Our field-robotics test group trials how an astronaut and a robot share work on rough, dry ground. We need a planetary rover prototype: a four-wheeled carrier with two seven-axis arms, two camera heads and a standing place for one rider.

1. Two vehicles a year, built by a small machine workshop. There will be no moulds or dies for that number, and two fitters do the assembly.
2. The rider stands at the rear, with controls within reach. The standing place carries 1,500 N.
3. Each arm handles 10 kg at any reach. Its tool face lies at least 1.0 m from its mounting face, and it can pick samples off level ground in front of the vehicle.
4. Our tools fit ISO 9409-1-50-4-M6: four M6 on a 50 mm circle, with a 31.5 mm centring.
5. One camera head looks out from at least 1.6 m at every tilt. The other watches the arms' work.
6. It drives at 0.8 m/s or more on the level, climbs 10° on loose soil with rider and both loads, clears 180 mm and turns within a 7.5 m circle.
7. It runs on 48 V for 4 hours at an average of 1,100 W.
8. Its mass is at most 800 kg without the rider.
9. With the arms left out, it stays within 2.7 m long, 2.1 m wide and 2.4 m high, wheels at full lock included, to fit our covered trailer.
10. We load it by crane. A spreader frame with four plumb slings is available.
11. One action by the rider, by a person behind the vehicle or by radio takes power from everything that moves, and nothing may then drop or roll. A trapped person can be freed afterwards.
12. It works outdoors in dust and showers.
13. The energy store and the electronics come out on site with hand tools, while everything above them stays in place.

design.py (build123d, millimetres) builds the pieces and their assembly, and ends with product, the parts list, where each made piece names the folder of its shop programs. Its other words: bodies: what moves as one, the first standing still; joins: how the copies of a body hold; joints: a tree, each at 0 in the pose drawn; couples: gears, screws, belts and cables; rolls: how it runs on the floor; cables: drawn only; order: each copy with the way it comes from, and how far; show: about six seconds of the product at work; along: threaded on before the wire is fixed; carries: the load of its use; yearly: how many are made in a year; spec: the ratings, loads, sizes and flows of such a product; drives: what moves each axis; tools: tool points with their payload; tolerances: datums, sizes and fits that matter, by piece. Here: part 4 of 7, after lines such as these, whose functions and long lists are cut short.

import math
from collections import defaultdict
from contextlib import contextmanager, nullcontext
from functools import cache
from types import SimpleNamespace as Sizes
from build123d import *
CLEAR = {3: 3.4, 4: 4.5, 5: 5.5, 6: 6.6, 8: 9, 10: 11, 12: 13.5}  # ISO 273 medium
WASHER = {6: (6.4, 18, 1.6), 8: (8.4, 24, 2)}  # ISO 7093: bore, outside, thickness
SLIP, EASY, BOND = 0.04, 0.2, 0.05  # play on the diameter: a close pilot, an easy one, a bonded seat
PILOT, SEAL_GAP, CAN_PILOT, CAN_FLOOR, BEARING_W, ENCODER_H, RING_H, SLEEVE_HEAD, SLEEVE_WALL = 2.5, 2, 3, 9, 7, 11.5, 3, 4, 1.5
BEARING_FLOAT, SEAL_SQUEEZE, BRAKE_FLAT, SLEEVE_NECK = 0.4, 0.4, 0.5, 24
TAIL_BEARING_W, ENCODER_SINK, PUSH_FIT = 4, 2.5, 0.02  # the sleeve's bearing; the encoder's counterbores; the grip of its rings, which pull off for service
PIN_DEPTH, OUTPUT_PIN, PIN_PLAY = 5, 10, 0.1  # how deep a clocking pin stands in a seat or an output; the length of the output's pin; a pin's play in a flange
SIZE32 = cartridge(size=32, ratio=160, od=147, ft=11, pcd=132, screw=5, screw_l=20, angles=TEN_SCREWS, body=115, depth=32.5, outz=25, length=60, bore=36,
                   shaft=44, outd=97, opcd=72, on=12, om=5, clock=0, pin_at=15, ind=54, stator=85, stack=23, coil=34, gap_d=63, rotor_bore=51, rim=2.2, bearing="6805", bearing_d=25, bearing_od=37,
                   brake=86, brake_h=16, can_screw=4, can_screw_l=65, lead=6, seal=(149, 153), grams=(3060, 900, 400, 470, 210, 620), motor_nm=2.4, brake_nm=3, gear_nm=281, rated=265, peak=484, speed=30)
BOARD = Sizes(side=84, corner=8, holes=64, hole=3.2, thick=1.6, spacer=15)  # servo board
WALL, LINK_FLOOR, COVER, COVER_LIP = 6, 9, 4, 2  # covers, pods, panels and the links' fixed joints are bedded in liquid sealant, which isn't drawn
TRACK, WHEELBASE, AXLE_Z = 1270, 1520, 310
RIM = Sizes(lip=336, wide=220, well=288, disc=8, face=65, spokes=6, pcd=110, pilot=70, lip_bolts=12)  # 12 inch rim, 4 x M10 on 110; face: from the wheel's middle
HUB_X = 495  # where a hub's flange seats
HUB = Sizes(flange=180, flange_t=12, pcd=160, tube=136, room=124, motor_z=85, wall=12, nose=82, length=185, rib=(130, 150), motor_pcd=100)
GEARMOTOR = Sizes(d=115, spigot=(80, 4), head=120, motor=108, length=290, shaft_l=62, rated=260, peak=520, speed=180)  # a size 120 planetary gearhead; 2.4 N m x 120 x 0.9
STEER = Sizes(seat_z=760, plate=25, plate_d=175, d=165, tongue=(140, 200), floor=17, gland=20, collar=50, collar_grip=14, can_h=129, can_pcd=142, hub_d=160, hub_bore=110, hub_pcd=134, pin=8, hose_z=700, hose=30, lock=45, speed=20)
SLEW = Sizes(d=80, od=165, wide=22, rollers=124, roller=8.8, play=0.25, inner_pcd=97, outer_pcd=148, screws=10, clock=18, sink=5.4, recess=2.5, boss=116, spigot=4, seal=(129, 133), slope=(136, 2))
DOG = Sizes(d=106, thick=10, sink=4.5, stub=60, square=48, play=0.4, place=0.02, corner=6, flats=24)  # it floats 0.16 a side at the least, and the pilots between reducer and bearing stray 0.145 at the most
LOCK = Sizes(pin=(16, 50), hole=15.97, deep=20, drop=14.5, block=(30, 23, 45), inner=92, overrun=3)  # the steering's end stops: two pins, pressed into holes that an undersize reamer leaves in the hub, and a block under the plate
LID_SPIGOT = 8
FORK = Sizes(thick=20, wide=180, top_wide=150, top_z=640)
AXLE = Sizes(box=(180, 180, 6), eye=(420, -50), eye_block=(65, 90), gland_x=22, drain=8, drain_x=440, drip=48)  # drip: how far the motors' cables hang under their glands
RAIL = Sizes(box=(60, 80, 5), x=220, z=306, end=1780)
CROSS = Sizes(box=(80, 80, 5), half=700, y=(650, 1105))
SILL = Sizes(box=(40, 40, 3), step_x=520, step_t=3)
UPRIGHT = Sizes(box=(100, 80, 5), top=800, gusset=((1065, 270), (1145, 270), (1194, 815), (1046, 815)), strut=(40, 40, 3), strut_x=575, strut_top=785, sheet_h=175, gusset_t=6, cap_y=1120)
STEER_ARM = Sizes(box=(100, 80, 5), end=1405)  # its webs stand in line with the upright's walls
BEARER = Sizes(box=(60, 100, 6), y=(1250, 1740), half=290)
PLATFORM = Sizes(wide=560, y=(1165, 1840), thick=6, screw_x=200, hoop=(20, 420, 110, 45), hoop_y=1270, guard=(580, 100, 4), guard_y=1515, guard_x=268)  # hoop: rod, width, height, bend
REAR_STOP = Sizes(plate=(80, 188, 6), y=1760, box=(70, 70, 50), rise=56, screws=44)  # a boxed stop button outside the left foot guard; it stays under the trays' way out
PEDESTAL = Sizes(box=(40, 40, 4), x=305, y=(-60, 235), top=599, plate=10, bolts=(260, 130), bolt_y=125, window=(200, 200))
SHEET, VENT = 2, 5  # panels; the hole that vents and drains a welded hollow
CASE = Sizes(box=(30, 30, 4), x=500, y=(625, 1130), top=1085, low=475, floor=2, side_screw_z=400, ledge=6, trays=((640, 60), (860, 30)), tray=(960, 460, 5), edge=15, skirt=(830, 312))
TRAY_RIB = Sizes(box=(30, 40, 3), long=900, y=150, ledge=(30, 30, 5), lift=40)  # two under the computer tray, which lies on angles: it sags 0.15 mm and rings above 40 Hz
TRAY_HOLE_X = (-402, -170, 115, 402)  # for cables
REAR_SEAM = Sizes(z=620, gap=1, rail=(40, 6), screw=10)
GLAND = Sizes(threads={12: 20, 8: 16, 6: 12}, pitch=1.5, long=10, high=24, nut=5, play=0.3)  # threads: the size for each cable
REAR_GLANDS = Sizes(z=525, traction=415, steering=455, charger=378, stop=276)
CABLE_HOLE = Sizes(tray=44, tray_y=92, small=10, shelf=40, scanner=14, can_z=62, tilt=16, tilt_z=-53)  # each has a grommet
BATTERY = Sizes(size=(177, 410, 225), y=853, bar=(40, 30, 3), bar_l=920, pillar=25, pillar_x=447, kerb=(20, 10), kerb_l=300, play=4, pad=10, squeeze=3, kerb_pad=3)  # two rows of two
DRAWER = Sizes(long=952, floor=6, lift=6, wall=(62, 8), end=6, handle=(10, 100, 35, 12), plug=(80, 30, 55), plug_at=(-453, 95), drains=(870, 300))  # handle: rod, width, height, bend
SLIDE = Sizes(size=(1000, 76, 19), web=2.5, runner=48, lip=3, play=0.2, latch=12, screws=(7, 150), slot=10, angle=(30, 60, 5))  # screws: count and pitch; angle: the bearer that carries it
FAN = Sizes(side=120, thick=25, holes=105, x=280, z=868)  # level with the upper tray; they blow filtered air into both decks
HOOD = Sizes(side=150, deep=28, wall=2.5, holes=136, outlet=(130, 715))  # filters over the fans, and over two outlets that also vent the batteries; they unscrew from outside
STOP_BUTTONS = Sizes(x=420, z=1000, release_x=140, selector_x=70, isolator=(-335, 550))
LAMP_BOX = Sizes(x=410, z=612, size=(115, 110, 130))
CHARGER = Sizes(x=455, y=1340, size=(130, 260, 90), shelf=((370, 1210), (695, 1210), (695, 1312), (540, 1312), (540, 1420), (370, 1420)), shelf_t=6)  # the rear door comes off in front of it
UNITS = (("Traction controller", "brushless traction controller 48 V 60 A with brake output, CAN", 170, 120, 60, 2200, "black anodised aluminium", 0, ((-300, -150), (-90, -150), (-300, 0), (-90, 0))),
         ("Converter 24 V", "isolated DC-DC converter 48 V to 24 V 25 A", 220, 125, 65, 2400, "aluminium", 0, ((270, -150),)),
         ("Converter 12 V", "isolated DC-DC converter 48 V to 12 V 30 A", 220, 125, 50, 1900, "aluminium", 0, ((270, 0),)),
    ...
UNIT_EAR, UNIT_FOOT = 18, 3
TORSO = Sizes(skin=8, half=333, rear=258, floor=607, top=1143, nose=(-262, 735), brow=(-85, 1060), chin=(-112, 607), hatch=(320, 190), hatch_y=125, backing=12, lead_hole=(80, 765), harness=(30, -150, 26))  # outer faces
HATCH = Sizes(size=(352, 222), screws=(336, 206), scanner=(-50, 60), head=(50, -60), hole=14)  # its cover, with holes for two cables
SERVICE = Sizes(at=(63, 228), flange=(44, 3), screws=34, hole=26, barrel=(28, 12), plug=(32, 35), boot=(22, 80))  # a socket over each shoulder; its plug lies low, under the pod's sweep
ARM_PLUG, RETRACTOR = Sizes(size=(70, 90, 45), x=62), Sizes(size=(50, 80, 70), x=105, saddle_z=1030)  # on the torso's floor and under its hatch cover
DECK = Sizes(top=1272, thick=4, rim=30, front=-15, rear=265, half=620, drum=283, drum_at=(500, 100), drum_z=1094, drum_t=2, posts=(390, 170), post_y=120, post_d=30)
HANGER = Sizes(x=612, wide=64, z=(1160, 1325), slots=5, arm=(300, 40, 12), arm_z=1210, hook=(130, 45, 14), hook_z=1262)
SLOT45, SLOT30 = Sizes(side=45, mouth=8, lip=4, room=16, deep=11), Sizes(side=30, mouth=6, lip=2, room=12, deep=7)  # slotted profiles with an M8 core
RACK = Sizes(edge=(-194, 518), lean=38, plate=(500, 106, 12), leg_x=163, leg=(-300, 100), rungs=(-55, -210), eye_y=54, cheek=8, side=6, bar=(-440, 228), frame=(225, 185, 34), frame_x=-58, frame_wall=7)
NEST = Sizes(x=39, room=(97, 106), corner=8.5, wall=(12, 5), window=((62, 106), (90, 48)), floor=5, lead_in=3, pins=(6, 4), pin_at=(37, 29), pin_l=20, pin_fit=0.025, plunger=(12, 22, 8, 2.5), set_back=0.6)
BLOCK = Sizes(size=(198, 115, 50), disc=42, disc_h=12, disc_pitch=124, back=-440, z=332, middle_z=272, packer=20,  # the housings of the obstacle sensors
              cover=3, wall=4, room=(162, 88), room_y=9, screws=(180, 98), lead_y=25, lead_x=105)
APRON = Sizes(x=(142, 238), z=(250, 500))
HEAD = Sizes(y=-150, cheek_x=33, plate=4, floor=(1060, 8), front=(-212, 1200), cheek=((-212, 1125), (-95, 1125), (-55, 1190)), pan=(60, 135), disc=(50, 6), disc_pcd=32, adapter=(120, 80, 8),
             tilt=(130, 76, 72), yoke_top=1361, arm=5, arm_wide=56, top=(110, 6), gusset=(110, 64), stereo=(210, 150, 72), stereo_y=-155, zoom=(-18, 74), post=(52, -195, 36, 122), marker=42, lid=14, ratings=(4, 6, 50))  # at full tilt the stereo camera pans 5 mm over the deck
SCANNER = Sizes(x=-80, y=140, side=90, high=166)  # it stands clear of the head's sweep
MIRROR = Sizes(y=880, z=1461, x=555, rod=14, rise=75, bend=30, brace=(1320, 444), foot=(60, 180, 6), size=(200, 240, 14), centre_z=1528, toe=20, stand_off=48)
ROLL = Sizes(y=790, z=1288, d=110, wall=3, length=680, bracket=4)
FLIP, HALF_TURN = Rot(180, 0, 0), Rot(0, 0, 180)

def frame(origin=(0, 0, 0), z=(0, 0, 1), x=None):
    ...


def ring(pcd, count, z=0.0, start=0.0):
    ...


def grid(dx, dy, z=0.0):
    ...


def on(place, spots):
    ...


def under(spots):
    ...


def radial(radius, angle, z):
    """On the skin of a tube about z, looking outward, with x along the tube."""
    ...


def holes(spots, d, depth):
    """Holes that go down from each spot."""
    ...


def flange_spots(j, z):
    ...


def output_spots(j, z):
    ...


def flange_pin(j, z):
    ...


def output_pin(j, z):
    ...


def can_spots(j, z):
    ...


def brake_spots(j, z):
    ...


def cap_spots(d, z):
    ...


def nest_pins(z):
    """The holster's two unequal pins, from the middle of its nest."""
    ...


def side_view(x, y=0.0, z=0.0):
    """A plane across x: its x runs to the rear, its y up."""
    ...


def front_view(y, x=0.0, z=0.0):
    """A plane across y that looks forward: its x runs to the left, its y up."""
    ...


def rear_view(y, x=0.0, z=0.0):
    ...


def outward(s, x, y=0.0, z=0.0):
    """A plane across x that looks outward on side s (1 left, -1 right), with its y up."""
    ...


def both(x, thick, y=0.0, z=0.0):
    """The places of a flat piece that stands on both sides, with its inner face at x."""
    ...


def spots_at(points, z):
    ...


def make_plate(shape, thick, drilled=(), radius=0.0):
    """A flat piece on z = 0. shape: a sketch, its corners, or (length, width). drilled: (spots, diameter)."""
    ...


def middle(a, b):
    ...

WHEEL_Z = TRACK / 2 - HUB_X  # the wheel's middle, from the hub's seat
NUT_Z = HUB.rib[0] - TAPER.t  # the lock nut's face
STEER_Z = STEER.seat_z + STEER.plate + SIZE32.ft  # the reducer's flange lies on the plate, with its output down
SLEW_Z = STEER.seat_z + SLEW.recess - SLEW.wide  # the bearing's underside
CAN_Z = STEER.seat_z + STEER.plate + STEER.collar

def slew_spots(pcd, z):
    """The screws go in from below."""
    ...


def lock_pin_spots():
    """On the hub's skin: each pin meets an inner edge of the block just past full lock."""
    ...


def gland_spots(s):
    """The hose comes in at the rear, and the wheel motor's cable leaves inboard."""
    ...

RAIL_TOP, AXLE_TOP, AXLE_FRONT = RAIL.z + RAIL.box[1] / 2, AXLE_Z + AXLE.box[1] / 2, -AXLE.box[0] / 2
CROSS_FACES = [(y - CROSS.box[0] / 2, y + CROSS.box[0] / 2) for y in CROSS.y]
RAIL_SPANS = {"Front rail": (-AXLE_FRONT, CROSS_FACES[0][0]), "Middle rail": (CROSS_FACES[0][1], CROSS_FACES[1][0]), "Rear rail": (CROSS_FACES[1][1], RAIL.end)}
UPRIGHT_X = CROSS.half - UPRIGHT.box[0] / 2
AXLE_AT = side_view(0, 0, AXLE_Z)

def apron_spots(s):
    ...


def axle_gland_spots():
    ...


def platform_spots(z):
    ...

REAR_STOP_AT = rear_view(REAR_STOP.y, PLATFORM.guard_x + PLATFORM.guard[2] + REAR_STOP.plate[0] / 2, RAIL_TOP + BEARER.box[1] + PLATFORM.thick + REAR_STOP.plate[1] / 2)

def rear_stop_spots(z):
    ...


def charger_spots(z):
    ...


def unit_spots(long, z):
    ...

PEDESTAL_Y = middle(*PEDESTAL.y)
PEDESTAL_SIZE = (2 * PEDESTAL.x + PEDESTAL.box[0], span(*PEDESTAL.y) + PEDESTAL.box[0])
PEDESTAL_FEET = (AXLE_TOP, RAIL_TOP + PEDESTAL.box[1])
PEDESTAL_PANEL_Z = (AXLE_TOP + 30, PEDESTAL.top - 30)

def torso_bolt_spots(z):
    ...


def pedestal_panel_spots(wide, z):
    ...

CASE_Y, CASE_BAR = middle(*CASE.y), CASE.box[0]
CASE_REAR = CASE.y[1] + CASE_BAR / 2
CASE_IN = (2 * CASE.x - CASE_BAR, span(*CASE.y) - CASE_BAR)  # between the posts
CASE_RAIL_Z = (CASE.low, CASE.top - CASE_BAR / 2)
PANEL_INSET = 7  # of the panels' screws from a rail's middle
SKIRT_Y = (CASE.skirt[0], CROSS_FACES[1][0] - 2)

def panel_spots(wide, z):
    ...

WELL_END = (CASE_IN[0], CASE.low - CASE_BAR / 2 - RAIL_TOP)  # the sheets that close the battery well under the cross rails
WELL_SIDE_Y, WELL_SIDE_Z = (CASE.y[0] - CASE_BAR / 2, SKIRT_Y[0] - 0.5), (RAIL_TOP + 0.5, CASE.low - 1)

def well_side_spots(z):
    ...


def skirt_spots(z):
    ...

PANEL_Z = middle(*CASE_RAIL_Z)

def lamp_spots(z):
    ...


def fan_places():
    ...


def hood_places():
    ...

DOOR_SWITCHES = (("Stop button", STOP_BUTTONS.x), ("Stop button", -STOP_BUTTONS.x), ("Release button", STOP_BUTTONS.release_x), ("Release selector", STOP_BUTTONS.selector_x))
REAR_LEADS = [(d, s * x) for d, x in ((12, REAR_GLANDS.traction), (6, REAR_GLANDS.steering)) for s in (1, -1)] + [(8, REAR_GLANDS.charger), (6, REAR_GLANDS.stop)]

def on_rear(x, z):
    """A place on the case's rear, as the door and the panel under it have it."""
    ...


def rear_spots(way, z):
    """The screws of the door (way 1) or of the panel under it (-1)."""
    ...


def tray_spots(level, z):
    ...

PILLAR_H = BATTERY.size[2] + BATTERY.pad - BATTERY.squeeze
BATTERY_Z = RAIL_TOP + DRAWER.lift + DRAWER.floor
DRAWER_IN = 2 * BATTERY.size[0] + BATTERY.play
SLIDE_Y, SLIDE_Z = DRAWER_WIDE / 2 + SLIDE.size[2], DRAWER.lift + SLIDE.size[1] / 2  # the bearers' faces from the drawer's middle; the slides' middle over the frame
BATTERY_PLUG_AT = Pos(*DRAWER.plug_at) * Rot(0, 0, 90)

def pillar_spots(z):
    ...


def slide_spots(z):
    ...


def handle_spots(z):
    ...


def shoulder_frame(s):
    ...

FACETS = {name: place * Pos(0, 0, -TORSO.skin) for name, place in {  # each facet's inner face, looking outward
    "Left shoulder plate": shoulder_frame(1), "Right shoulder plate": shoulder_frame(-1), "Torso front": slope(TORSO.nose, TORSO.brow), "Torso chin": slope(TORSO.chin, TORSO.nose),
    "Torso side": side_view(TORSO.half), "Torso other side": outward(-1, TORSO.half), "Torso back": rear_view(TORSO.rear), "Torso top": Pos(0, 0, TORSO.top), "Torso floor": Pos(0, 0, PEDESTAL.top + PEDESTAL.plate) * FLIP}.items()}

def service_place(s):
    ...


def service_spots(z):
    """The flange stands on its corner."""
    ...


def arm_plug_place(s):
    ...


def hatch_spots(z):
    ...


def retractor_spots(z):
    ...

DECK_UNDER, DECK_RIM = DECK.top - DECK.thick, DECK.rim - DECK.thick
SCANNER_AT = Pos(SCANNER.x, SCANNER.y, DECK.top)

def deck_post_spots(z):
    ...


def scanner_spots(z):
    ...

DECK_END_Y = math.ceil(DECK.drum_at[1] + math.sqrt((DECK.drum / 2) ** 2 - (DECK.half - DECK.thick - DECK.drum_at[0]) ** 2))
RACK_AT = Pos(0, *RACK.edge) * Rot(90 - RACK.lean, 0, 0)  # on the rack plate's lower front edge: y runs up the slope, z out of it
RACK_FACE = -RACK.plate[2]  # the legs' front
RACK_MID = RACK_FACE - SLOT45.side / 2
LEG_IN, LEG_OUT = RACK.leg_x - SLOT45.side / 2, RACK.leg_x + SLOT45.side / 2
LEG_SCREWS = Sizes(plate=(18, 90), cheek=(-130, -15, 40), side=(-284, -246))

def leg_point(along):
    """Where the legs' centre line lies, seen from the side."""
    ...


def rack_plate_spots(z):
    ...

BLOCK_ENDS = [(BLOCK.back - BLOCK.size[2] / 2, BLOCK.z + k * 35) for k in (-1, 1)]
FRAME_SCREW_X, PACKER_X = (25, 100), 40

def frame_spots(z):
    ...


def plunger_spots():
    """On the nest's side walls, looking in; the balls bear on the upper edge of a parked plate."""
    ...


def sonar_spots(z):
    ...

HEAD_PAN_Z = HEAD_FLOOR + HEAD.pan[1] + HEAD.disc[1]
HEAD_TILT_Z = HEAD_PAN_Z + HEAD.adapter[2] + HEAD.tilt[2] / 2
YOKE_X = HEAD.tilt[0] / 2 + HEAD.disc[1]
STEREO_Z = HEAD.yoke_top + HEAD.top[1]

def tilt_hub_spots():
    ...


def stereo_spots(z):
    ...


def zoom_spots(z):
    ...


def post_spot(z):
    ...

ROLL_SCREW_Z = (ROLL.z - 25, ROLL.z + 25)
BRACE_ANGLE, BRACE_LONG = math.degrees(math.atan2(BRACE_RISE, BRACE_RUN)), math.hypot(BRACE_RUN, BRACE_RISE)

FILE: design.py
def make_mirror_brace():
    """Along z; its mitres lie on the foot plate and under the stalk."""
    with BuildPart() as brace:
        Cylinder(MIRROR.rod / 2, 2 * BRACE_LONG + 60)
        split(bisect_by=Plane(Rot(0, BRACE_ANGLE, 0)))
        split(bisect_by=Plane(Pos(0, 0, BRACE_LONG) * Rot(0, BRACE_ANGLE - 90, 0)), keep=Keep.BOTTOM)
    return brace.part

def make_mirror_frame():
    """Its z lies along the stalk's tip, and its back looks toward -y."""
    wide, high, thick = MIRROR.size
    with BuildPart() as mirror:
        with Locations((0, MIRROR.stand_off + thick / 2, 0)):
            Box(wide, thick, high)
        with Locations((0, MIRROR.stand_off, 0)):
            Box(wide - 50, 6, high - 56, mode=Mode.SUBTRACT)
        with Locations((0, MIRROR.stand_off + thick - 1, 0)):
            Box(wide - 13, 2, high - 13, mode=Mode.SUBTRACT)
    return mirror.part


def make_mirror_glass():
    wide, high, thick = MIRROR.size
    with BuildPart() as glass:
        with Locations((0, MIRROR.stand_off + thick - 1, 0)):
            Box(wide - 16, 2, high - 16)
    return glass.part


def make_mirror_back():
    wide, high, thick = MIRROR.size
    with BuildPart() as back:
        with Locations((0, MIRROR.stand_off + 2, 0)):
            Box(wide - 50, 2, high - 56)
        with Locations((0, -13, 10)):
            Box(26, MIRROR.stand_off + 14, 44, align=(Align.CENTER, Align.MIN, Align.CENTER))
        holes([Pos(0, 0, MIRROR.z + MIRROR.rise - MIRROR.centre_z)], MIRROR.rod + EASY, 40)
    return back.part


def make_roll():
    with BuildPart() as roll:
        Cylinder(ROLL.d / 2, ROLL.length)
        Hole(ROLL.d / 2 - ROLL.wall)
    return roll.part


def make_roll_bracket():
    reach = ROLL.y - CASE.y[0] + SLOT45.side / 2 - 6
    with BuildSketch() as shape:
        Rectangle(reach, 76, align=(Align.MAX, Align.CENTER))
        Circle(ROLL.d / 2, mode=Mode.SUBTRACT)
    return make_plate(shape.sketch, ROLL.bracket, [([Pos(CASE.y[0] - ROLL.y, z - ROLL.z) for z in ROLL_SCREW_Z], CLEAR[6])])


# ================================================================ assembly: where each copy lies, what carries it, and when it is fitted
PLACES, BODIES, ORDER = defaultdict(list), defaultdict(list, frame=[]), []
JOINS, JOINTS, COUPLES, DRIVES, TOOLS, WHEELS, CABLES = [], [], [], [], [], [], []
BENCHES = [ORDER]
SIDES = {"left": 1, "right": -1}
ABOVE, BELOW, FRONT, REAR = (0, 0, 1), (0, 0, -1), (0, -1, 0), (0, 1, 0)


def xyz(v):
    return [round(c, 4) + 0.0 for c in Vector(v)]


def along(place, way=ABOVE):
    return (place * Pos(*way)).position - place.position


def lay(piece, body, *places):
    """Notes copies of a piece on a body, and gives their names."""
    first = len(PLACES[piece]) + 1
    PLACES[piece] += places
    names = [f"{piece}-{first + k}" for k in range(len(places))]
    BODIES[body] += names
    return names


def step(names, way=None, travel=0):
    """way: where the copies come from, or a list of moves from their place outward."""
    way_in = {} if not BENCHES[-1] else {"path": way} if isinstance(way, list) else {"from": xyz(way), "travel": travel}
    BENCHES[-1].append({"put": names} | way_in)


def put(piece, body, place, way=ABOVE, travel=60, **joined):
    """Fits one copy, which comes from its own way; joined: weld=[copies], press=[copies] and so on."""
    names = lay(piece, body, place)
    step(names, along(place, way), travel)
    JOINS.extend([names[0], other, how] for how, others in joined.items() for other in others)
    return names[0]


def fasten(piece, body, spots, travel=None):
    """Screws, nuts and spacers go in along their own axes; those in metal are set with medium thread lock."""
    names, ways = lay(piece, body, *spots), defaultdict(list)
    for name, spot in zip(names, spots):
        ways[tuple(xyz(along(spot)))].append(name)
    for way, some in ways.items():
        step(some, way, travel or round(float(piece.partition("x")[2] or 20)) + 4)
    return names


def fasten_over_slot(piece, body, spots):
    """A wide washer bridges the profile's slot."""
    m = int(piece.partition("M")[2].partition("x")[0])
    fasten(f"Washer M{m}", body, spots, 10)
    fasten(piece, body, [spot * Pos(0, 0, WASHER[m][2]) for spot in spots])


def pin(body, spots, d, length, deep, host, travel=None):
    """Dowels, driven down from outside with retaining compound until they stand so deep under the spots."""
    names = fasten(f"Dowel {d}x{length}", body, [spot * Pos(0, 0, -deep) for spot in spots], travel)
    JOINS.extend([name, host, "press"] for name in names)


def last(piece):
    return f"{piece}-{len(PLACES[piece])}"


@contextmanager
def bench(name, way, travel):
    """What is built aside, and then fitted as one."""
    BENCHES.append([])
    yield
    steps = BENCHES.pop()
    BENCHES[-1].append({"group": name, "steps": steps})
    step([f"@{name}"], way, travel)


def hinge(name, parent, child, place, limits=None):
    JOINTS.append({"name": name, "type": "hinge", "on": parent, "moves": child, "at": xyz(place.position), "axis": xyz(along(place))} | ({"range": list(limits)} if limits else {}))


def drive(name, by, rated, peak, speed, brake=True):
    DRIVES.append({"joint": name, "by": by, "rated": rated, "peak": peak, "speed": speed, "brake": brake})


def fit_cartridge(j, name, at, case, out_at, output, carries_child=True, way=1, comes=ABOVE):
    """Builds a joint's cartridge and sets it on its seat. case and output are the bodies that carry reducer housing and output."""
    n, rotor, seat = j.size, f"{name} rotor", at * Pos(0, 0, j.rear)
    with bench(f"{name} cartridge", along(at, comes), j.ft - j.tail + 20):
        gear = lay(f"Reducer housing {n}", case, at) + lay(f"Reducer output {n}", output, out_at) + lay(f"Reducer wave generator {n}", rotor, at)
        step(gear)
        shaft = put(f"Rotor shaft {n}", rotor, at, BELOW, 10, press=gear[2:])
        magnets = put(f"Motor rotor {n}", rotor, at, BELOW, 70, glue=[shaft])
        with bench(f"{name} motor can", along(at, BELOW), 80):
            can = put(f"Motor can {n}", case, at)
            stator = put(f"Motor stator {n}", case, at, ABOVE, 50, glue=[can])
        fasten(f"Cap screw M{j.can_screw}x{j.can_screw_l}", case, on(at, can_spots(j, j.can_end)))
        bearing = seat * Pos(0, 0, BEARING_FLOAT)
        rings = lay(f"Bearing {j.bearing} outer ring", case, bearing) + lay(f"Bearing {j.bearing} inner ring", rotor, bearing)
        step(rings, along(at, BELOW), 32)
        brake = lay(f"Brake {n}", case, at) + lay(f"Brake disc {n}", rotor, at)
        step(brake, along(at, BELOW), 25)
        JOINS.append([rings[1], shaft, "press"])
        put(f"Rotor encoder ring {j.stub_d}", rotor, seat * Pos(0, 0, -j.brake_h - RING_H), BELOW, 10, press=[shaft])
        reader = put(f"Encoder reader {n}", case, at, BELOW, 15)
        fasten("Cap screw M3x30", case, on(at, brake_spots(j, j.tail + ENCODER_SINK)))
        with bench(f"{name} sleeve", along(at), j.outz - j.tail + 10):
            head = put(f"Sleeve head {n}", output, out_at, glue=gear[1:2])
            sleeve = put(f"Cable sleeve {n}", output, out_at, BELOW, SLEEVE_NECK + 10, glue=[head])
        bearing = at * Pos(0, 0, j.tail + RING_H + 0.5)
        rings = lay(f"Bearing {j.tail_bearing} outer ring", case, bearing) + lay(f"Bearing {j.tail_bearing} inner ring", output, bearing)
        step(rings, along(at, BELOW), 12)
        JOINS.extend([[rings[0], reader, "press"], [rings[1], sleeve, "press"]])
        put(f"Output encoder ring {j.sleeve}", output, out_at * Pos(0, 0, j.tail + 0.5), BELOW, 10, press=[sleeve])
    hinge(rotor, case, rotor, at)
    COUPLES.append({"follows": rotor, "drive": name, "ratio": way * (-j.ratio if carries_child else j.ratio), "between": [gear[2], gear[1]], "unit": True})
    drive(name, [stator, magnets], j.rated, j.peak, j.speed)


def fit_seal(j, body, at, z, host):
    put(f"Face seal {j.seal[1]:g}", body, at * Pos(0, 0, z), ABOVE, 40, glue=[host])


def pin_output(j, body, out_at, host):
    """The dowel is pressed into the bare link, which lies on the anvil; later it slides into the reducer's output."""
    pin(body, under(on(out_at, output_pin(j, j.outz))), j.om, OUTPUT_PIN, OUTPUT_PIN - PIN_DEPTH, host)


def screw_output(j, body, out_at, travel, grip=LINK_FLOOR, length=None):
    fasten(f"Cap screw M{j.om}x{length or 2 * j.om + 6}", body, on(out_at, output_spots(j, j.mate + grip)), travel)


def stack(floor, count):
    """The places of boards that stand on spacers, one over the other."""
    return [floor * Pos(0, 0, BOARD.spacer + k * (BOARD.spacer + BOARD.thick)) for k in range(count)]


def fit_boards(body, boards):
    for board in boards:
        fasten("Board spacer", body, on(board, grid(BOARD.holes, BOARD.holes, -BOARD.spacer)), 100)
        put("Servo board", body, board, ABOVE, 90)
    fasten("Button screw M3x8", body, on(board, grid(BOARD.holes, BOARD.holes, BOARD.thick)), 90)


def close_with(piece, body, place, spots, screw="Button screw M3x8", travel=None):
    put(piece, body, place, ABOVE, travel or 20)
    fasten(screw, body, on(place, spots), travel)


def fit_grommet(hole, wall, host, body, *spots):
    """Pushed into the last copy of its host."""
    for spot in spots:
        put(f"Grommet {hole}x{wall}", body, spot, ABOVE, wall + 6, press=[last(host)])


# ---------------------------------------------------------------- frame
def rear_eye(s):
    side, high = AXLE.eye_block
    return Pos(s * (BEARER.half + side / 2), BEARER.y[0], RAIL_TOP + BEARER.box[1] - high)


def fit_frame():
    f = "frame"
    axle = put("Front axle", f, AXLE_AT)
    rails = {}
    for s in (1, -1):
        put("Axle end", f, outward(s, HUB_X - FORK.thick, 0, AXLE_Z), weld=[axle])
        put("Eye block", f, Pos(s * AXLE.eye[0], AXLE.eye[1], AXLE_TOP), weld=[axle])
    before = [axle]
    for k, (piece, ends) in enumerate(RAIL_SPANS.items()):
        rails[piece] = [put(piece, f, rear_view(middle(*ends), s * RAIL.x, RAIL.z), weld=before) for s in (1, -1)]
        if k < len(CROSS.y):
            before = [put("Cross member", f, side_view(0, CROSS.y[k], RAIL.z), (1, 0, 0), weld=rails[piece])]
    cross = ["Cross member-1", "Cross member-2"]
    for y in BEARER.y:
        put("Platform bearer", f, side_view(0, y, RAIL_TOP + BEARER.box[1] / 2), REAR, weld=rails["Rear rail"])
    outrigger = put("Outrigger", f, side_view(0, PEDESTAL.y[1], RAIL_TOP + PEDESTAL.box[1] / 2), REAR, weld=rails["Front rail"])
    posts = [put(piece, f, Pos(s * PEDESTAL.x, y, middle(foot, PEDESTAL.top)), weld=[host])
             for piece, y, foot, host in zip(("Front pedestal post", "Rear pedestal post"), PEDESTAL.y, PEDESTAL_FEET, (axle, outrigger)) for s in (1, -1)]
    put("Pedestal top", f, Pos(0, PEDESTAL_Y, PEDESTAL.top), weld=posts)
    well = Pos(0, BATTERY.y, RAIL_TOP)
    bearers = [put("Slide bearer", f, well * Rot(0, 0, turn) * Pos(0, SLIDE_Y), weld=[member]) for turn, member in zip((180, 0), cross)]
    put("Battery floor", f, well, weld=bearers + cross)
    posts = {(s, y): put("Case post", f, Pos(s * CASE.x, y, middle(RAIL_TOP, CASE.top)), weld=[member]) for s in (1, -1) for y, member in zip(CASE.y, cross)}
    for y, way, view, member in zip(CASE.y, (-1, 1), (front_view, rear_view), cross):
        rails = [put("Case cross rail", f, side_view(0, y, z), (way, 0, 0), weld=[posts[s, y] for s in (1, -1)]) for z in CASE_RAIL_Z]
        put("Well end sheet", f, view(y + way * (CASE_BAR / 2 - SHEET), 0, RAIL_TOP + WELL_END[1] / 2), ABOVE, 20, weld=[member, rails[0]])
    for s in (1, -1):
        put("Case side rail", f, front_view(CASE_Y, s * CASE.x, CASE_RAIL_Z[1]), (s, 0, 0), weld=[posts[s, y] for y in CASE.y])
        put("Eye block", f, rear_eye(s), (s, 0, 0), weld=["Platform bearer-1"])
    for s in (1, -1):
        (low, wide), high, hosts = CASE.trays[0], CASE.trays[1][0] + CASE.ledge, [posts[s, y] for y in CASE.y]
        put("Lower ledge", f, Pos(s * (CASE_IN[0] - wide) / 2, CASE_Y, low) * Rot(0, 0, 90 - 90 * s), (-1, 0, 0), weld=hosts)
        put("Upper ledge", f, frame((s * CASE_IN[0] / 2, CASE_Y, high), BELOW, (0, -s, 0)), REAR, weld=hosts)
    put("Case middle rail", f, front_view(CASE_REAR, 0, REAR_SEAM.z), BELOW, 20, weld=[posts[s, CASE.y[1]] for s in (1, -1)])
    for s in (1, -1):
        bottom = RAIL.z - CROSS.box[1] / 2
        sill = put("Sill", f, rear_view(middle(*CROSS.y), s * (CROSS.half - SILL.box[0] / 2), bottom + SILL.box[1] / 2), (0, -1, 0), weld=cross)
        put("Step plate", f, Pos(s * middle(SILL.step_x, CROSS.half), middle(*CROSS.y), bottom + SILL.box[1]), weld=[sill, *cross])
        upright = put("Upright", f, Pos(s * UPRIGHT_X, CROSS.y[1], middle(RAIL_TOP, UPRIGHT.top)), weld=cross[1:])
        put("Upright strut", f, Pos(s * UPRIGHT.strut_x, CROSS_FACES[1][0] + UPRIGHT.strut[1] / 2, middle(RAIL_TOP, UPRIGHT.strut_top)), weld=cross[1:])
        put("Upright cap", f, Pos(s * UPRIGHT_X, UPRIGHT.cap_y, UPRIGHT.top), weld=[upright])
        put("Upright gusset", f, both(CROSS.half, UPRIGHT.gusset_t)[s < 0], (0, 0, s), weld=[upright, cross[1]])
        put("Cross member cap", f, outward(s, CROSS.half, CROSS.y[0], RAIL.z), weld=cross[:1])
        with bench(f"steering bracket {s}", REAR, 60):  # welded and machined aside; its only seam with the frame lies 290 mm from the seats
            plate = put("Steering plate", f, Pos(s * TRACK / 2, WHEELBASE, STEER.seat_z))
            put("Lock block", f, Pos(s * TRACK / 2, WHEELBASE - LOCK.inner - LOCK.block[1] / 2, STEER.seat_z), BELOW, weld=[plate])
            put("Steering arm", f, rear_view(middle(CROSS_FACES[1][1], STEER_ARM.end), s * UPRIGHT_X, STEER.seat_z - STEER_ARM.box[1] / 2), (0, -1, 0), weld=[plate, upright])
        put("Rack cheek", f, both(LEG_IN - RACK.cheek, RACK.cheek)[s < 0], (-1, 0, 0), weld=[axle])
    put("Charger shelf", f, Pos(CHARGER.x, CHARGER.y, STEER.seat_z), weld=["Steering arm-1"])
    for spot in axle_gland_spots():
        put("Cable gland", f, spot, ABOVE, 20)
    fit_gland_panel()
    fasten("Eye bolt M16", f, [Pos(s * AXLE.eye[0], AXLE.eye[1], AXLE_TOP + AXLE.eye_block[1]) for s in (1, -1)] + [rear_eye(s) * Pos(0, 0, AXLE.eye_block[1]) for s in (1, -1)], 35)
    floor = Pos(0, middle(*PLATFORM.y), RAIL_TOP + BEARER.box[1])
    with bench("platform", ABOVE, 30):
        plate = put("Platform", f, floor)
        put("Toe hoop", f, Pos(0, PLATFORM.hoop_y, floor.position.Z + PLATFORM.thick), weld=[plate])
        for place in both(PLATFORM.guard_x, PLATFORM.guard[2], PLATFORM.guard_y, floor.position.Z + PLATFORM.thick + PLATFORM.guard[1] / 2):
            put("Foot guard", f, place, REAR, weld=[plate])
        put("Rear stop bracket", f, REAR_STOP_AT, REAR, weld=["Foot guard-1"])
    fasten("Button screw M6x12", f, on(floor, platform_spots(PLATFORM.thick)))
    stop = REAR_STOP_AT * Pos(0, REAR_STOP.rise)
    box = stop * Pos(0, 0, REAR_STOP.plate[2])
    fit_grommet(CABLE_HOLE.small, REAR_STOP.plate[2], "Rear stop bracket", f, stop * FLIP)
    step(lay("Rear stop box", f, box) + lay("Rear stop head", f, box * Pos(0, 0, REAR_STOP.box[2])), REAR, 20)
    fasten("Button screw M5x12", f, on(box, under(rear_stop_spots(-REAR_STOP.plate[2]))))


# ---------------------------------------------------------------- wheels and steering
def fit_wheel(name, body, hub):
    """The hub with its bearings and gearmotor, and the wheel on it."""
    motor = hub * Pos(0, 0, HUB.motor_z)
    with bench(f"{name} hub", along(hub), GEARMOTOR.length):
        housing = put("Hub housing", body, hub)
        cones = []
        for seat, travel in ((hub * Pos(0, 0, HUB.rib[1]), 45), (hub * Pos(0, 0, HUB.rib[0]) * FLIP, 145)):
            if travel > HUB.motor_z:
                put("Hub seal", body, hub * Pos(0, 0, HUB.length - 10), ABOVE, 20, press=[housing])
                spindle = put("Wheel spindle", name, hub, ABOVE, 100)
            rings = lay("Wheel bearing cup", body, seat) + lay("Wheel bearing cone", name, seat)
            step(rings, along(seat), travel)
            JOINS.append([rings[0], housing, "press"])
            cones.append(rings[1])
        JOINS.extend([cone, spindle, "press"] for cone in cones)
        put("Spindle lock nut", name, hub * Pos(0, 0, NUT_Z) * FLIP, ABOVE, 125)
        unit = lay("Wheel gearmotor", body, motor) + lay("Wheel gearmotor shaft", name, motor)
        step(unit, along(hub, BELOW), 160)
        fasten("Cap screw M10x25", body, on(motor, ring(HUB.motor_pcd, 4, HUB.wall, 45)), 145)
    fasten("Cap screw M10x30", body, on(hub, ring(HUB.pcd, 4, HUB.flange_t, 45)))
    wheel = hub * Pos(0, 0, WHEEL_Z)
    parts = lay("Rim", name, wheel) + lay("Tyre", name, wheel)
    step(parts, along(hub), 220)
    fasten("Cap screw M10x25", name, on(wheel, ring(RIM.pcd, 4, RIM.face + RIM.disc + 6)))
    hinge(name, body, name, side_view(*wheel.position))
    drive(name, unit, GEARMOTOR.rated, GEARMOTOR.peak, GEARMOTOR.speed)
    WHEELS.append([name, parts[1]])


def steering_board(s):
    return stack(Pos(s * TRACK / 2, WHEELBASE, CAN_Z + STEER.can_h - LID_SPIGOT) * Rot(0, 0, 90) * FLIP, 1)[0]


def fit_steering(side, s):
    j, name, fork, axis = SIZE32, f"{side} steering", f"{side} fork", Pos(s * TRACK / 2, WHEELBASE, STEER.seat_z)
    at, hub, head = axis * Pos(0, 0, STEER_Z - STEER.seat_z) * FLIP, axis * Pos(0, 0, SLEW_Z - STEER.seat_z), Pos(s * TRACK / 2, WHEELBASE, FORK.top_z) * Rot(0, 0, 90 - 90 * s)
    top = axis * Pos(0, 0, STEER.plate)
    fit_cartridge(j, name, at, "frame", at, fork, way=-1, comes=BELOW)
    pin("frame", under(on(at, flange_pin(j, j.ft))), j.pin, j.pin_l, PIN_DEPTH + 0.5, f"Steering plate-{1 + (s < 0)}")
    put("Steering collar", "frame", top, ABOVE, 140)
    fasten("Cap screw M5x35", "frame", on(top, flange_spots(j, j.ft + STEER.collar_grip)), 130)
    with bench(f"{name} dog", along(at), 60):
        pin_output(j, fork, at, put("Steering dog", fork, at * Pos(0, 0, j.mate)))
    screw_output(j, fork, at, 60, DOG.thick - DOG.sink, 12)
    bearing = hub * Pos(0, 0, SLEW.wide) * FLIP * Rot(0, 0, SLEW.clock)
    step(lay("Steering bearing", "frame", bearing) + lay("Steering bearing inner ring", fork, bearing), BELOW, 70)
    fasten("Cap screw M5x25", "frame", on(hub, slew_spots(SLEW.outer_pcd, SLEW.sink)))
    with bench(f"{name} hub", BELOW, 40):
        carrier = put(f"{side.title()} steering hub", fork, hub)
        pin(fork, on(hub, lock_pin_spots()), *LOCK.pin, LOCK.deep, carrier)
        fit_seal(SLEW, fork, hub, -SEAL_GAP, carrier)
    fasten("Cap screw M5x30", fork, on(hub, slew_spots(SLEW.inner_pcd, -STEER.floor)), 105)
    for piece, spot in zip(("Hose gland", "Cable gland"), gland_spots(s)):
        put(piece, fork, hub * spot, ABOVE, 20)
    with bench(fork, BELOW, 20):
        plate = put("Fork head", fork, head)
        put("Fork leg", fork, outward(s, HUB_X - FORK.thick, WHEELBASE, AXLE_Z), (0, -1, 0), weld=[plate])
    pin(fork, on(head, under(ring(STEER.hub_pcd, 2, FORK.thick))), STEER.pin, 28, 10, carrier)
    fasten("Cap screw M10x35", fork, on(head, under(ring(STEER.hub_pcd, 6, 0, 30))))
    can = top * Pos(0, 0, STEER.collar) * Rot(0, 0, 90)
    put("Steering can", "frame", can, ABOVE, 110)
    fasten("Cap screw M5x16", "frame", on(can, ring(STEER.can_pcd, 4, WALL, 45)))
    fit_grommet(CABLE_HOLE.small, WALL, "Steering can", "frame", can * radial(STEER.d / 2, 180, CABLE_HOLE.can_z))
    lid = can * Pos(0, 0, STEER.can_h)
    with bench(f"{name} lid", ABOVE, 50):
        put("Steering lid", "frame", lid)
        fit_boards("frame", [steering_board(s)])
    fasten("Button screw M3x8", "frame", on(lid, cap_spots(STEER.d, COVER)))
    hinge(name, "frame", fork, axis, (-STEER.lock, STEER.lock))
    DRIVES[-1]["speed"] = STEER.speed
    fit_wheel(f"{side} rear wheel", fork, outward(s, HUB_X, WHEELBASE, AXLE_Z))


# ---------------------------------------------------------------- batteries and electronics
def unit_place(tray, spot):
    return Pos(spot[0], CASE_Y + spot[1], CASE.trays[tray][0] + CASE.ledge + CASE.tray[2])


def battery_places():
    """In the order of their chain, which starts and ends at the plug."""
    wide, long, _ = BATTERY.size
    return [Pos(a * long / 2, BATTERY.y + b * wide / 2, BATTERY_Z) * Rot(0, 0, 90 * b) for a, b in ((-1, 1), (1, 1), (1, -1), (-1, -1))]


def fit_case():
    """The batteries run in at the right side, on their drawer; the trays go in at the rear. Both come out with mast and torso in place."""
    f, floor, (wide, long, _) = "frame", Pos(0, BATTERY.y, BATTERY_Z), BATTERY.size
    slides = [frame((0, BATTERY.y + s * SLIDE_Y, RAIL_TOP + SLIDE_Z), (0, -s, 0), (-1, 0, 0)) for s in (1, -1)]
    for slide in slides:
        close_with("Drawer slide", f, slide, slide_spots(SLIDE.web), "Button screw M6x10")
    with bench("battery drawer", (-1, 0, 0), 1250):
        drawer = put("Battery drawer", f, floor * Pos(0, 0, -DRAWER.floor))
        walls = [put("Drawer side", f, floor * Rot(0, 0, turn) * rear_view(DRAWER_IN / 2), REAR, weld=[drawer]) for turn in (0, 180)]
        end = floor * outward(-1, DRAWER.long / 2 - DRAWER.end, 0, DRAWER.wall[0] / 2)
        put("Drawer end", f, end, weld=[drawer, *walls])
        for spot in pillar_spots(0):
            put("Battery pillar", f, floor * spot, weld=[drawer])
        edges = [Rot(0, 0, turn) * Pos(k * long / 2, wide) for turn in (0, 180) for k in (-1, 1)] + [Rot(0, 0, turn) * Pos(0, long) for turn in (90, 270)]
        kerbs = [put("Battery kerb", f, floor * edge * Pos(0, (BATTERY.play + BATTERY.kerb[0]) / 2), weld=[drawer]) for edge in edges[4:]]
        put("Drawer handle", f, end * Pos(0, 0, DRAWER.end), ABOVE, 20)
        fasten("Button screw M5x12", f, on(end, under(handle_spots(0))))
        for slide in slides:
            put("Drawer slide runner", f, slide, BELOW, 20)
            fasten("Button screw M6x10", f, on(slide, under(slide_spots(SLIDE.size[2] - SLIDE.web))))
        for edge, kerb in zip(edges, [wall for wall in walls for _ in (0, 1)] + kerbs):  # foam takes up the play all round
            put("Kerb pad", f, floor * edge * front_view(BATTERY.play / 2, 0, BATTERY.kerb[1] / 2), ABOVE, 20, glue=[kerb])
        close_with("Battery plug", f, floor * BATTERY_PLUG_AT, unit_spots(DRAWER.plug[0], UNIT_FOOT), "Button screw M5x8")
        for place in battery_places():
            put("Battery", f, place, ABOVE, 30)
        bar = floor * Pos(0, 0, PILLAR_H)
        with bench("battery clamp", ABOVE, 30):
            clamp = put("Battery bar", f, bar * side_view(0, 0, BATTERY.bar[1] / 2))
            put("Battery pad", f, bar * Pos(0, 0, -BATTERY.pad), BELOW, 15, glue=[clamp])
        fasten("Cap screw M8x50", f, on(bar, pillar_spots(BATTERY.bar[1])))
    for s in (1, -1):
        step(lay("Door rail", f, front_view(CASE_Y, s * CASE.x, CASE.low)), [[s * (CASE_BAR + 5), 0, 0], [0, -60, 0], [s * 300, 0, 0]])
        fasten("Cap screw M6x45", f, [view(y + way * CASE_BAR / 2, s * CASE.x, CASE.low - PANEL_INSET) for view, y, way in zip((front_view, rear_view), CASE.y, (-1, 1))])
    for level, piece in enumerate(("Power tray", "Computer tray")):
        tray = Pos(0, CASE_Y, CASE.trays[level][0] + CASE.ledge)
        with bench(piece.lower(), [[0, 0, TRAY_RIB.lift if level else 20], [0, 1200, 0]], 0):
            plate = put(piece, f, tray)
            for s in (1, -1) * level:  # stitch welds
                put("Tray rib", f, tray * side_view(0, s * TRAY_RIB.y, -TRAY_RIB.box[1] / 2), (0, -1, 0), weld=[plate])
            fit_grommet(CABLE_HOLE.tray, CASE.tray[2], piece, f, *[tray * Pos(x, CABLE_HOLE.tray_y, CASE.tray[2]) for x in TRAY_HOLE_X])
            for name, _, long, *_, on_tray, spots in UNITS:
                for spot in spots if on_tray == level else ():
                    close_with(name, f, unit_place(level, spot), unit_spots(long, UNIT_FOOT), "Button screw M5x8")
        fasten("Button screw M6x12", f, on(tray, tray_spots(level, CASE.tray[2])))


def fit_switch(piece, place, thick):
    put(piece, "frame", place * Pos(0, 0, thick), ABOVE, 55)
    put("Panel nut", "frame", place * FLIP, ABOVE, 55)


def fit_gland(thread, place, piece=None):
    """A gland, or another piece with its thread, on the outer face of a panel; its nut inside."""
    put(piece or f"Panel gland M{thread}", "frame", place, ABOVE, 15)
    put(f"Gland nut M{thread}", "frame", place * Pos(0, 0, -SHEET) * FLIP, ABOVE, 15)


def fit_gland_panel():
    """It goes on before platform and forks, and stays."""
    rear = rear_view(CASE_REAR, 0, PANEL_Z)
    with bench("gland panel", REAR, 60):
        put("Gland panel", "frame", rear)
        for d, x in REAR_LEADS:
            fit_gland(GLAND.threads[d], rear * on_rear(x, REAR_GLANDS.z) * Pos(0, 0, SHEET))
        fit_switch("Isolator switch", rear * on_rear(*STOP_BUTTONS.isolator), SHEET)
    fasten("Button screw M4x8", "frame", on(rear, rear_spots(-1, SHEET)))


def fit_panels():
    f, screw = "frame", "Button screw M4x8"
    front, rear = front_view(CASE.y[0] - CASE_BAR / 2, 0, PANEL_Z), rear_view(CASE_REAR, 0, PANEL_Z)
    with bench("front panel", FRONT, 20):
        put("Case front panel", f, front)
        put("Case cable entry", f, front * Pos(0, TORSO.lead_hole[1] - PANEL_Z, SHEET), ABOVE, 10, press=[last("Case front panel")])
        for s in (1, -1):
            lamp = front * Pos(s * LAMP_BOX.x, LAMP_BOX.z - PANEL_Z, SHEET)
            fit_grommet(CABLE_HOLE.small, SHEET - 1, "Case front panel", f, lamp * Pos(0, 0, -SHEET) * FLIP)
            step(lay("Work lamp", f, lamp) + lay("Work lamp window", f, lamp * Pos(0, 0, LAMP_BOX.size[2] - 2)), FRONT, 20)
            fasten("Button screw M5x12", f, on(lamp, under(lamp_spots(-SHEET))))
    fasten(screw, f, on(front, panel_spots(CASE_IN[0], SHEET)))
    with bench("rear door", [[0, 58, 0], [0, 0, 1100]], 0):
        door = put("Case rear panel", f, rear)
        nuts = fasten("Clinch nut M4", f, [spot for hood in on(rear, hood_places()) for spot in on(hood, under(grid(HOOD.holes, HOOD.holes)))], 5)
        JOINS.extend([nut, door, "press"] for nut in nuts)
        for fan in on(rear, fan_places()):
            step(lay("Fan", f, fan * FLIP) + lay("Fan rotor", f, fan * FLIP), FRONT, 20)
            fasten("Button screw M4x10", f, on(fan, grid(FAN.holes, FAN.holes, SHEET)))
        for hood in on(rear * Pos(0, 0, SHEET), hood_places()):
            step(lay("Filter hood", f, hood) + lay("Filter mat", f, hood), REAR, 20)
            fasten("Button screw M4x35", f, on(hood, grid(HOOD.holes, HOOD.holes, HOOD.deep)))
        for piece, x in DOOR_SWITCHES:
            fit_switch(piece, rear * on_rear(x, STOP_BUTTONS.z), SHEET)
    fasten(screw, f, on(rear, rear_spots(1, SHEET)))
    for s in (1, -1):
        x = CASE.x + CASE_BAR / 2
        close_with("Case side panel", f, outward(s, x, CASE_Y, PANEL_Z), panel_spots(CASE_IN[1], SHEET), screw)
        skirt = both(x, SHEET, middle(*SKIRT_Y), middle(CASE.skirt[1], CASE.low - 1))[s < 0]
        step(lay("Skirt", f, skirt), [[s * 20, 0, 0], [0, -105, 0], [s * 300, 0, 0]])
        fasten(screw, f, on(skirt, facing(s, skirt_spots, SHEET)))
        sheet = both(x, SHEET, middle(*WELL_SIDE_Y), middle(*WELL_SIDE_Z))[s < 0]
        put("Well side sheet", f, sheet, (0, 0, s), 20)
        fasten(screw, f, on(sheet, facing(s, well_side_spots, SHEET)))
        close_with("Upright sheet", f, front_view(CROSS_FACES[1][0], s * UPRIGHT_X, RAIL_TOP + UPRIGHT.sheet_h / 2), [Pos(0, k * 60, SHEET) for k in (-1, 1)], "Button screw M5x8", 150)
        close_with("Junction box", f, Pos(s * UPRIGHT_X, UPRIGHT.cap_y, UPRIGHT.top + 6), [Pos(0, k * 62, UNIT_FOOT) for k in (-1, 1)], "Button screw M5x8")
        put("Apron", f, front_view(AXLE_FRONT, s * middle(*APRON.x), middle(*APRON.z)), ABOVE, 20)
        fasten("Button screw M5x8", f, [spot * Pos(0, 0, SHEET) for spot in apron_spots(s)])
        close_with("Pedestal side panel", f, outward(s, PEDESTAL_SIZE[0] / 2, PEDESTAL_Y, middle(*PEDESTAL_PANEL_Z)), pedestal_panel_spots(PEDESTAL_SIZE[1], SHEET), screw)
    pedestal = front_view(PEDESTAL_Y - PEDESTAL_SIZE[1] / 2, 0, middle(*PEDESTAL_PANEL_Z))
    put("Pedestal front panel", f, pedestal, REAR, 220)
    fit_grommet(CABLE_HOLE.scanner, SHEET, "Pedestal front panel", f, pedestal * Pos(BLOCK.lead_x, -40, SHEET))
    fasten(screw, f, on(pedestal, pedestal_panel_spots(PEDESTAL_SIZE[0], SHEET)))
    close_with("Charger", f, Pos(CHARGER.x, CHARGER.y, STEER.seat_z + CHARGER.shelf_t), charger_spots(UNIT_FOOT), "Button screw M5x8")


def facing(s, spots, thick):
    """The spots on the outer face of a flat piece that stands on side s."""
    return spots(thick) if s > 0 else under(spots(0))


# ---------------------------------------------------------------- torso, deck, rack and front head
TORSO_SEAMS = {"Torso floor": (), "Torso back": ("Torso floor",), "Torso side": ("Torso floor", "Torso back"), "Torso other side": ("Torso floor", "Torso back"), "Torso chin": ("Torso floor",),
               "Left shoulder plate": ("Torso floor", "Torso side", "Torso chin"), "Right shoulder plate": ("Torso floor", "Torso other side", "Torso chin"),
               "Torso front": ("Torso chin", "Left shoulder plate", "Right shoulder plate"), "Torso top": ("Torso back", "Torso side", "Torso other side", "Torso front", "Left shoulder plate", "Right shoulder plate")}

def fit_torso():
    f, plates = "frame", {}
    with bench("torso", ABOVE, 30):
        for name, seams in TORSO_SEAMS.items():
            piece, place = name, FACETS[name]
            if name == "Torso other side":
                piece, place = "Torso side", FACETS["Torso side"] * Pos(0, 0, TORSO.skin - 2 * TORSO.half)
            with bench(name.lower(), along(FACETS[name]), 150) if "shoulder" in name else nullcontext():
                plates[name] = put(piece, f, place, BELOW if name == "Torso other side" else ABOVE, 30, weld=[plates[seam] for seam in seams])
                if "shoulder" in name:
                    put("Shoulder backing ring", f, place * Pos(0, 0, -TORSO.backing), BELOW, 20, weld=[plates[name]])
        for spot in deck_post_spots(TORSO.top):
            put("Deck post", f, spot, weld=[plates["Torso top"]])
        cheeks = [put("Head cheek", f, place, (-1, 0, 0), weld=[plates["Torso front"]]) for place in both(HEAD.cheek_x, HEAD.plate)]
        put("Head floor", f, Pos(0, HEAD.y, HEAD.floor[0]), FRONT, 150, weld=cheeks)
    put("Torso cable entry", f, rear_view(TORSO.rear, 0, TORSO.lead_hole[1]), ABOVE, 15, press=[plates["Torso back"]])
    for side, s in SIDES.items():
        fit_grommet(TORSO.harness[2], TORSO.skin, f"{side.title()} shoulder plate", f, shoulder_frame(s) * Pos(s * TORSO.harness[0], TORSO.harness[1]))
        socket = shoulder_frame(s) * service_place(s)
        close_with("Service socket", f, socket, service_spots(SERVICE.flange[1]))
        put("Service plug", f, socket, ABOVE, 20)
    fasten("Cap screw M10x25", f, torso_bolt_spots(PEDESTAL.top + PEDESTAL.plate + TORSO.skin))
    for s in (1, -1):
        close_with("Arm connector", f, arm_plug_place(s), unit_spots(ARM_PLUG.size[0], UNIT_FOOT), "Button screw M5x8", 540)


HATCH_AT = Pos(0, TORSO.hatch_y, TORSO.top)


def fit_hatch():
    f = "frame"
    with bench("hatch cover", ABOVE, 140):
        put("Hatch cover", f, HATCH_AT)
        fit_grommet(HATCH.hole, SHEET, "Hatch cover", f, *on(HATCH_AT, spots_at((HATCH.scanner, HATCH.head), SHEET)))
        for s in (1, -1):
            put("Harness retractor", f, HATCH_AT * Pos(s * RETRACTOR.x, 0), BELOW, 20)
            fasten("Button screw M5x12", f, on(HATCH_AT * Pos(s * RETRACTOR.x, 0), retractor_spots(SHEET)))
    fasten("Button screw M4x8", f, on(HATCH_AT, hatch_spots(SHEET)))


def fit_deck():
    f, rim_z = "frame", DECK_UNDER - DECK_RIM / 2
    with bench("deck", ABOVE, 200):
        top = put("Deck top", f, Pos(0, 0, DECK_UNDER))
        put("Deck front rim", f, rear_view(DECK.front, 0, rim_z), (0, -1, 0), weld=[top])
        rear = put("Deck rear rim", f, front_view(DECK.rear, 0, rim_z), (0, -1, 0), weld=[top])
        for s in (1, -1):
            centre = Pos(s * DECK.drum_at[0], DECK.drum_at[1], DECK.drum_z)
            drum = put("Deck drum", f, centre * Pos(0, 0, DECK.drum_t), BELOW, weld=[top])
            put("Drum bottom", f, centre, BELOW, weld=[drum])
            put("Deck end rim", f, outward(s, DECK.half - DECK.thick, middle(DECK_END_Y, DECK.rear - DECK.thick), rim_z), (0, -1, 0), weld=[top, rear])
            plate = put("Hanger plate", f, rear_view(DECK.rear, s * HANGER.x, middle(*HANGER.z)), weld=[rear])
            root = Pos(s * (HANGER.x - HANGER.wide / 2), DECK.rear + DECK.thick + HANGER.arm[1] / 2) * Rot(0, 0, 90 - 90 * s)
            arm = put("Hanger arm", f, root * Pos(0, 0, HANGER.arm_z), (0, s, 0), weld=[plate])
            put("Hanger hook", f, root * front_view(HANGER.arm[2] / 2, HANGER.wide + 12, HANGER.hook_z), REAR, weld=[arm])
        fit_grommet(CABLE_HOLE.scanner, DECK.thick - 1, "Deck top", f, SCANNER_AT * Pos(0, 0, -DECK.thick) * FLIP)
        step(lay("Scanner", f, SCANNER_AT) + lay("Scanner cap", f, SCANNER_AT * Pos(0, 0, SCANNER.high)), ABOVE, 20)
        fasten("Button screw M5x12", f, under(on(SCANNER_AT, scanner_spots(-DECK.thick))))
    fasten("Button screw M8x16", f, deck_post_spots(DECK.top))


def fit_sonars(place):
    """A housing with its two sensors and its cover."""
    f = "frame"
    put("Rack block", f, place)
    for spot in on(place, sonar_spots(BLOCK.size[2] - BLOCK.wall)):
        fit_switch("Obstacle sensor", spot, BLOCK.wall)
    put("Block cover", f, place, BELOW, 20)
    fasten("Button screw M4x10", f, on(place, under(grid(*BLOCK.screws))))
    fit_grommet(CABLE_HOLE.small, BLOCK.cover, "Block cover", f, place * Pos(0, BLOCK.lead_y) * FLIP)


BLOCK_PLACES = {s: front_view(BLOCK.back, s * (LEG_OUT + RACK.side + BLOCK.size[0] / 2), BLOCK.z) for s in (1, -1)} | {0: front_view(RACK.bar[0] - SLOT45.side / 2 - BLOCK.packer, 0, BLOCK.middle_z)}


def fit_rack():
    f, holster = "frame", RACK_AT * Pos(RACK.frame_x, middle(*RACK.rungs), RACK_FACE)
    with bench("tool rack", along(RACK_AT), 120):
        put("Rack rung", f, RACK_AT * side_view(0, RACK.rungs[0], RACK_MID))
        for s in (1, -1):
            put("Rack leg", f, RACK_AT * front_view(middle(*RACK.leg), s * RACK.leg_x, RACK_MID), (s, 0, 0))
        put("Rack rung", f, RACK_AT * side_view(0, RACK.rungs[1], RACK_MID), REAR, 80)
        fasten_over_slot("Cap screw M8x65", f, [RACK_AT * outward(s, LEG_OUT, y, RACK_MID) for s in (1, -1) for y in RACK.rungs])
        close_with("Tool holster", f, holster, frame_spots(NEST.floor), "Cap screw M5x25")
        for d, spot in nest_pins(0):
            put(f"Nest pin {d}", f, holster * Pos(NEST.x, 0) * spot, ABOVE, 40, press=[last("Tool holster")])
        for spot in plunger_spots():
            put("Ball plunger", f, holster * spot * Pos(0, 0, -NEST.set_back), BELOW, 110)
    fasten("Cap screw M6x35", f, [outward(-s, RACK.cheek - LEG_IN, *leg_point(y)) for s in (1, -1) for y in LEG_SCREWS.cheek])
    close_with("Rack plate", f, RACK_AT * Pos(0, 0, RACK_FACE), rack_plate_spots(RACK.plate[2]), "Cap screw M6x35")
    fasten("Eye bolt M12", f, [RACK_AT * Pos(s * RACK.leg_x, RACK.eye_y) for s in (1, -1)], 30)
    for s in (1, -1):
        with bench(f"rack block {s}", (s, 0, 0), 30):
            fit_sonars(BLOCK_PLACES[s])
            put("Rack side plate", f, both(LEG_OUT, RACK.side)[s < 0], (0, 0, -s))
            fasten("Button screw M6x16", f, [outward(-s, -LEG_OUT, y, z) for y, z in BLOCK_ENDS])
        fasten("Cap screw M6x35", f, [outward(s, LEG_OUT + RACK.side, *leg_point(y)) for y in LEG_SCREWS.side])
    back = RACK.bar[0] - SLOT45.side / 2
    with bench("rack bar", BELOW, 150):
        fit_sonars(BLOCK_PLACES[0])
        put("Rack packer", f, front_view(back, 0, RACK.bar[1]), BELOW)
        put("Rack bar", f, side_view(0, *RACK.bar), (1, 0, 0))
        fasten_over_slot("Cap screw M6x80", f, [rear_view(back + SLOT45.side, s * PACKER_X, RACK.bar[1]) for s in (1, -1)])
    fasten("Button screw M8x25", f, [outward(s, LEG_OUT + RACK.side, *RACK.bar) for s in (1, -1)])


def fit_servo(piece, name, parent, child, place, way, travel, limits, ratings):
    unit = lay(piece, parent, place) + lay(f"{piece} output", child, place)
    step(unit, way, travel)
    hinge(name, parent, child, place, (-limits, limits))
    drive(name, unit, *ratings)


def fit_head():
    pan, tilt = Pos(0, HEAD.y, HEAD_PAN_Z - HEAD.disc[1]), side_view(0, HEAD.y, HEAD_TILT_Z)
    fit_servo("Head pan servo", "head pan", "frame", "head neck", pan, ABOVE, 150, 120, HEAD.ratings)
    fasten("Cap screw M5x16", "frame", under(on(Pos(0, HEAD.y), grid(44, 44, HEAD.floor[0]))))
    adapter = pan * Pos(0, 0, HEAD.disc[1])
    close_with("Head adapter", "head neck", adapter, ring(HEAD.disc_pcd, 4, HEAD.adapter[2] - 4.5, 45), "Cap screw M4x8")
    fit_servo("Head tilt servo", "head tilt", "head neck", "head", tilt, ABOVE, 20, 45, HEAD.ratings)
    fasten("Cap screw M5x16", "head neck", under(on(adapter, grid(HEAD.adapter[0] - 22, HEAD.adapter[1] - 30))))
    camera = Pos(0, HEAD.stereo_y, STEREO_Z)
    with bench("head", ABOVE, 120):
        top = put("Head yoke top", "head", Pos(0, HEAD.y, HEAD.yoke_top))
        for place in both(YOKE_X, HEAD.arm, HEAD.y, HEAD_TILT_Z):
            put("Head yoke arm", "head", place, (0, -1, 0), weld=[top])
        put("Head yoke gusset", "head", rear_view(HEAD.y - HEAD.top[0] / 2, 0, HEAD.yoke_top - HEAD.gusset[1] / 2), (0, -1, 0), weld=[top])
        put("Stereo camera", "head", camera)
        fasten("Cap screw M5x16", "head", under(on(Pos(0, HEAD.y), stereo_spots(HEAD.yoke_top))))
        put("Zoom camera", "head", camera * Pos(HEAD.zoom[0], 0, HEAD.stereo[2] + HEAD.zoom[1] / 2 + 9))
        fasten("Button screw M4x10", "head", on(camera, zoom_spots(HEAD.stereo[2] + 4)))
        post = put("Marker post", "head", camera * post_spot(HEAD.stereo[2]))
        put("Marker", "head", camera * post_spot(HEAD.stereo[2] + HEAD.post[3]), glue=[post])
    fasten("Button screw M4x10", "head", [tilt * spot * Pos(0, 0, HEAD.arm) for spot in tilt_hub_spots()])
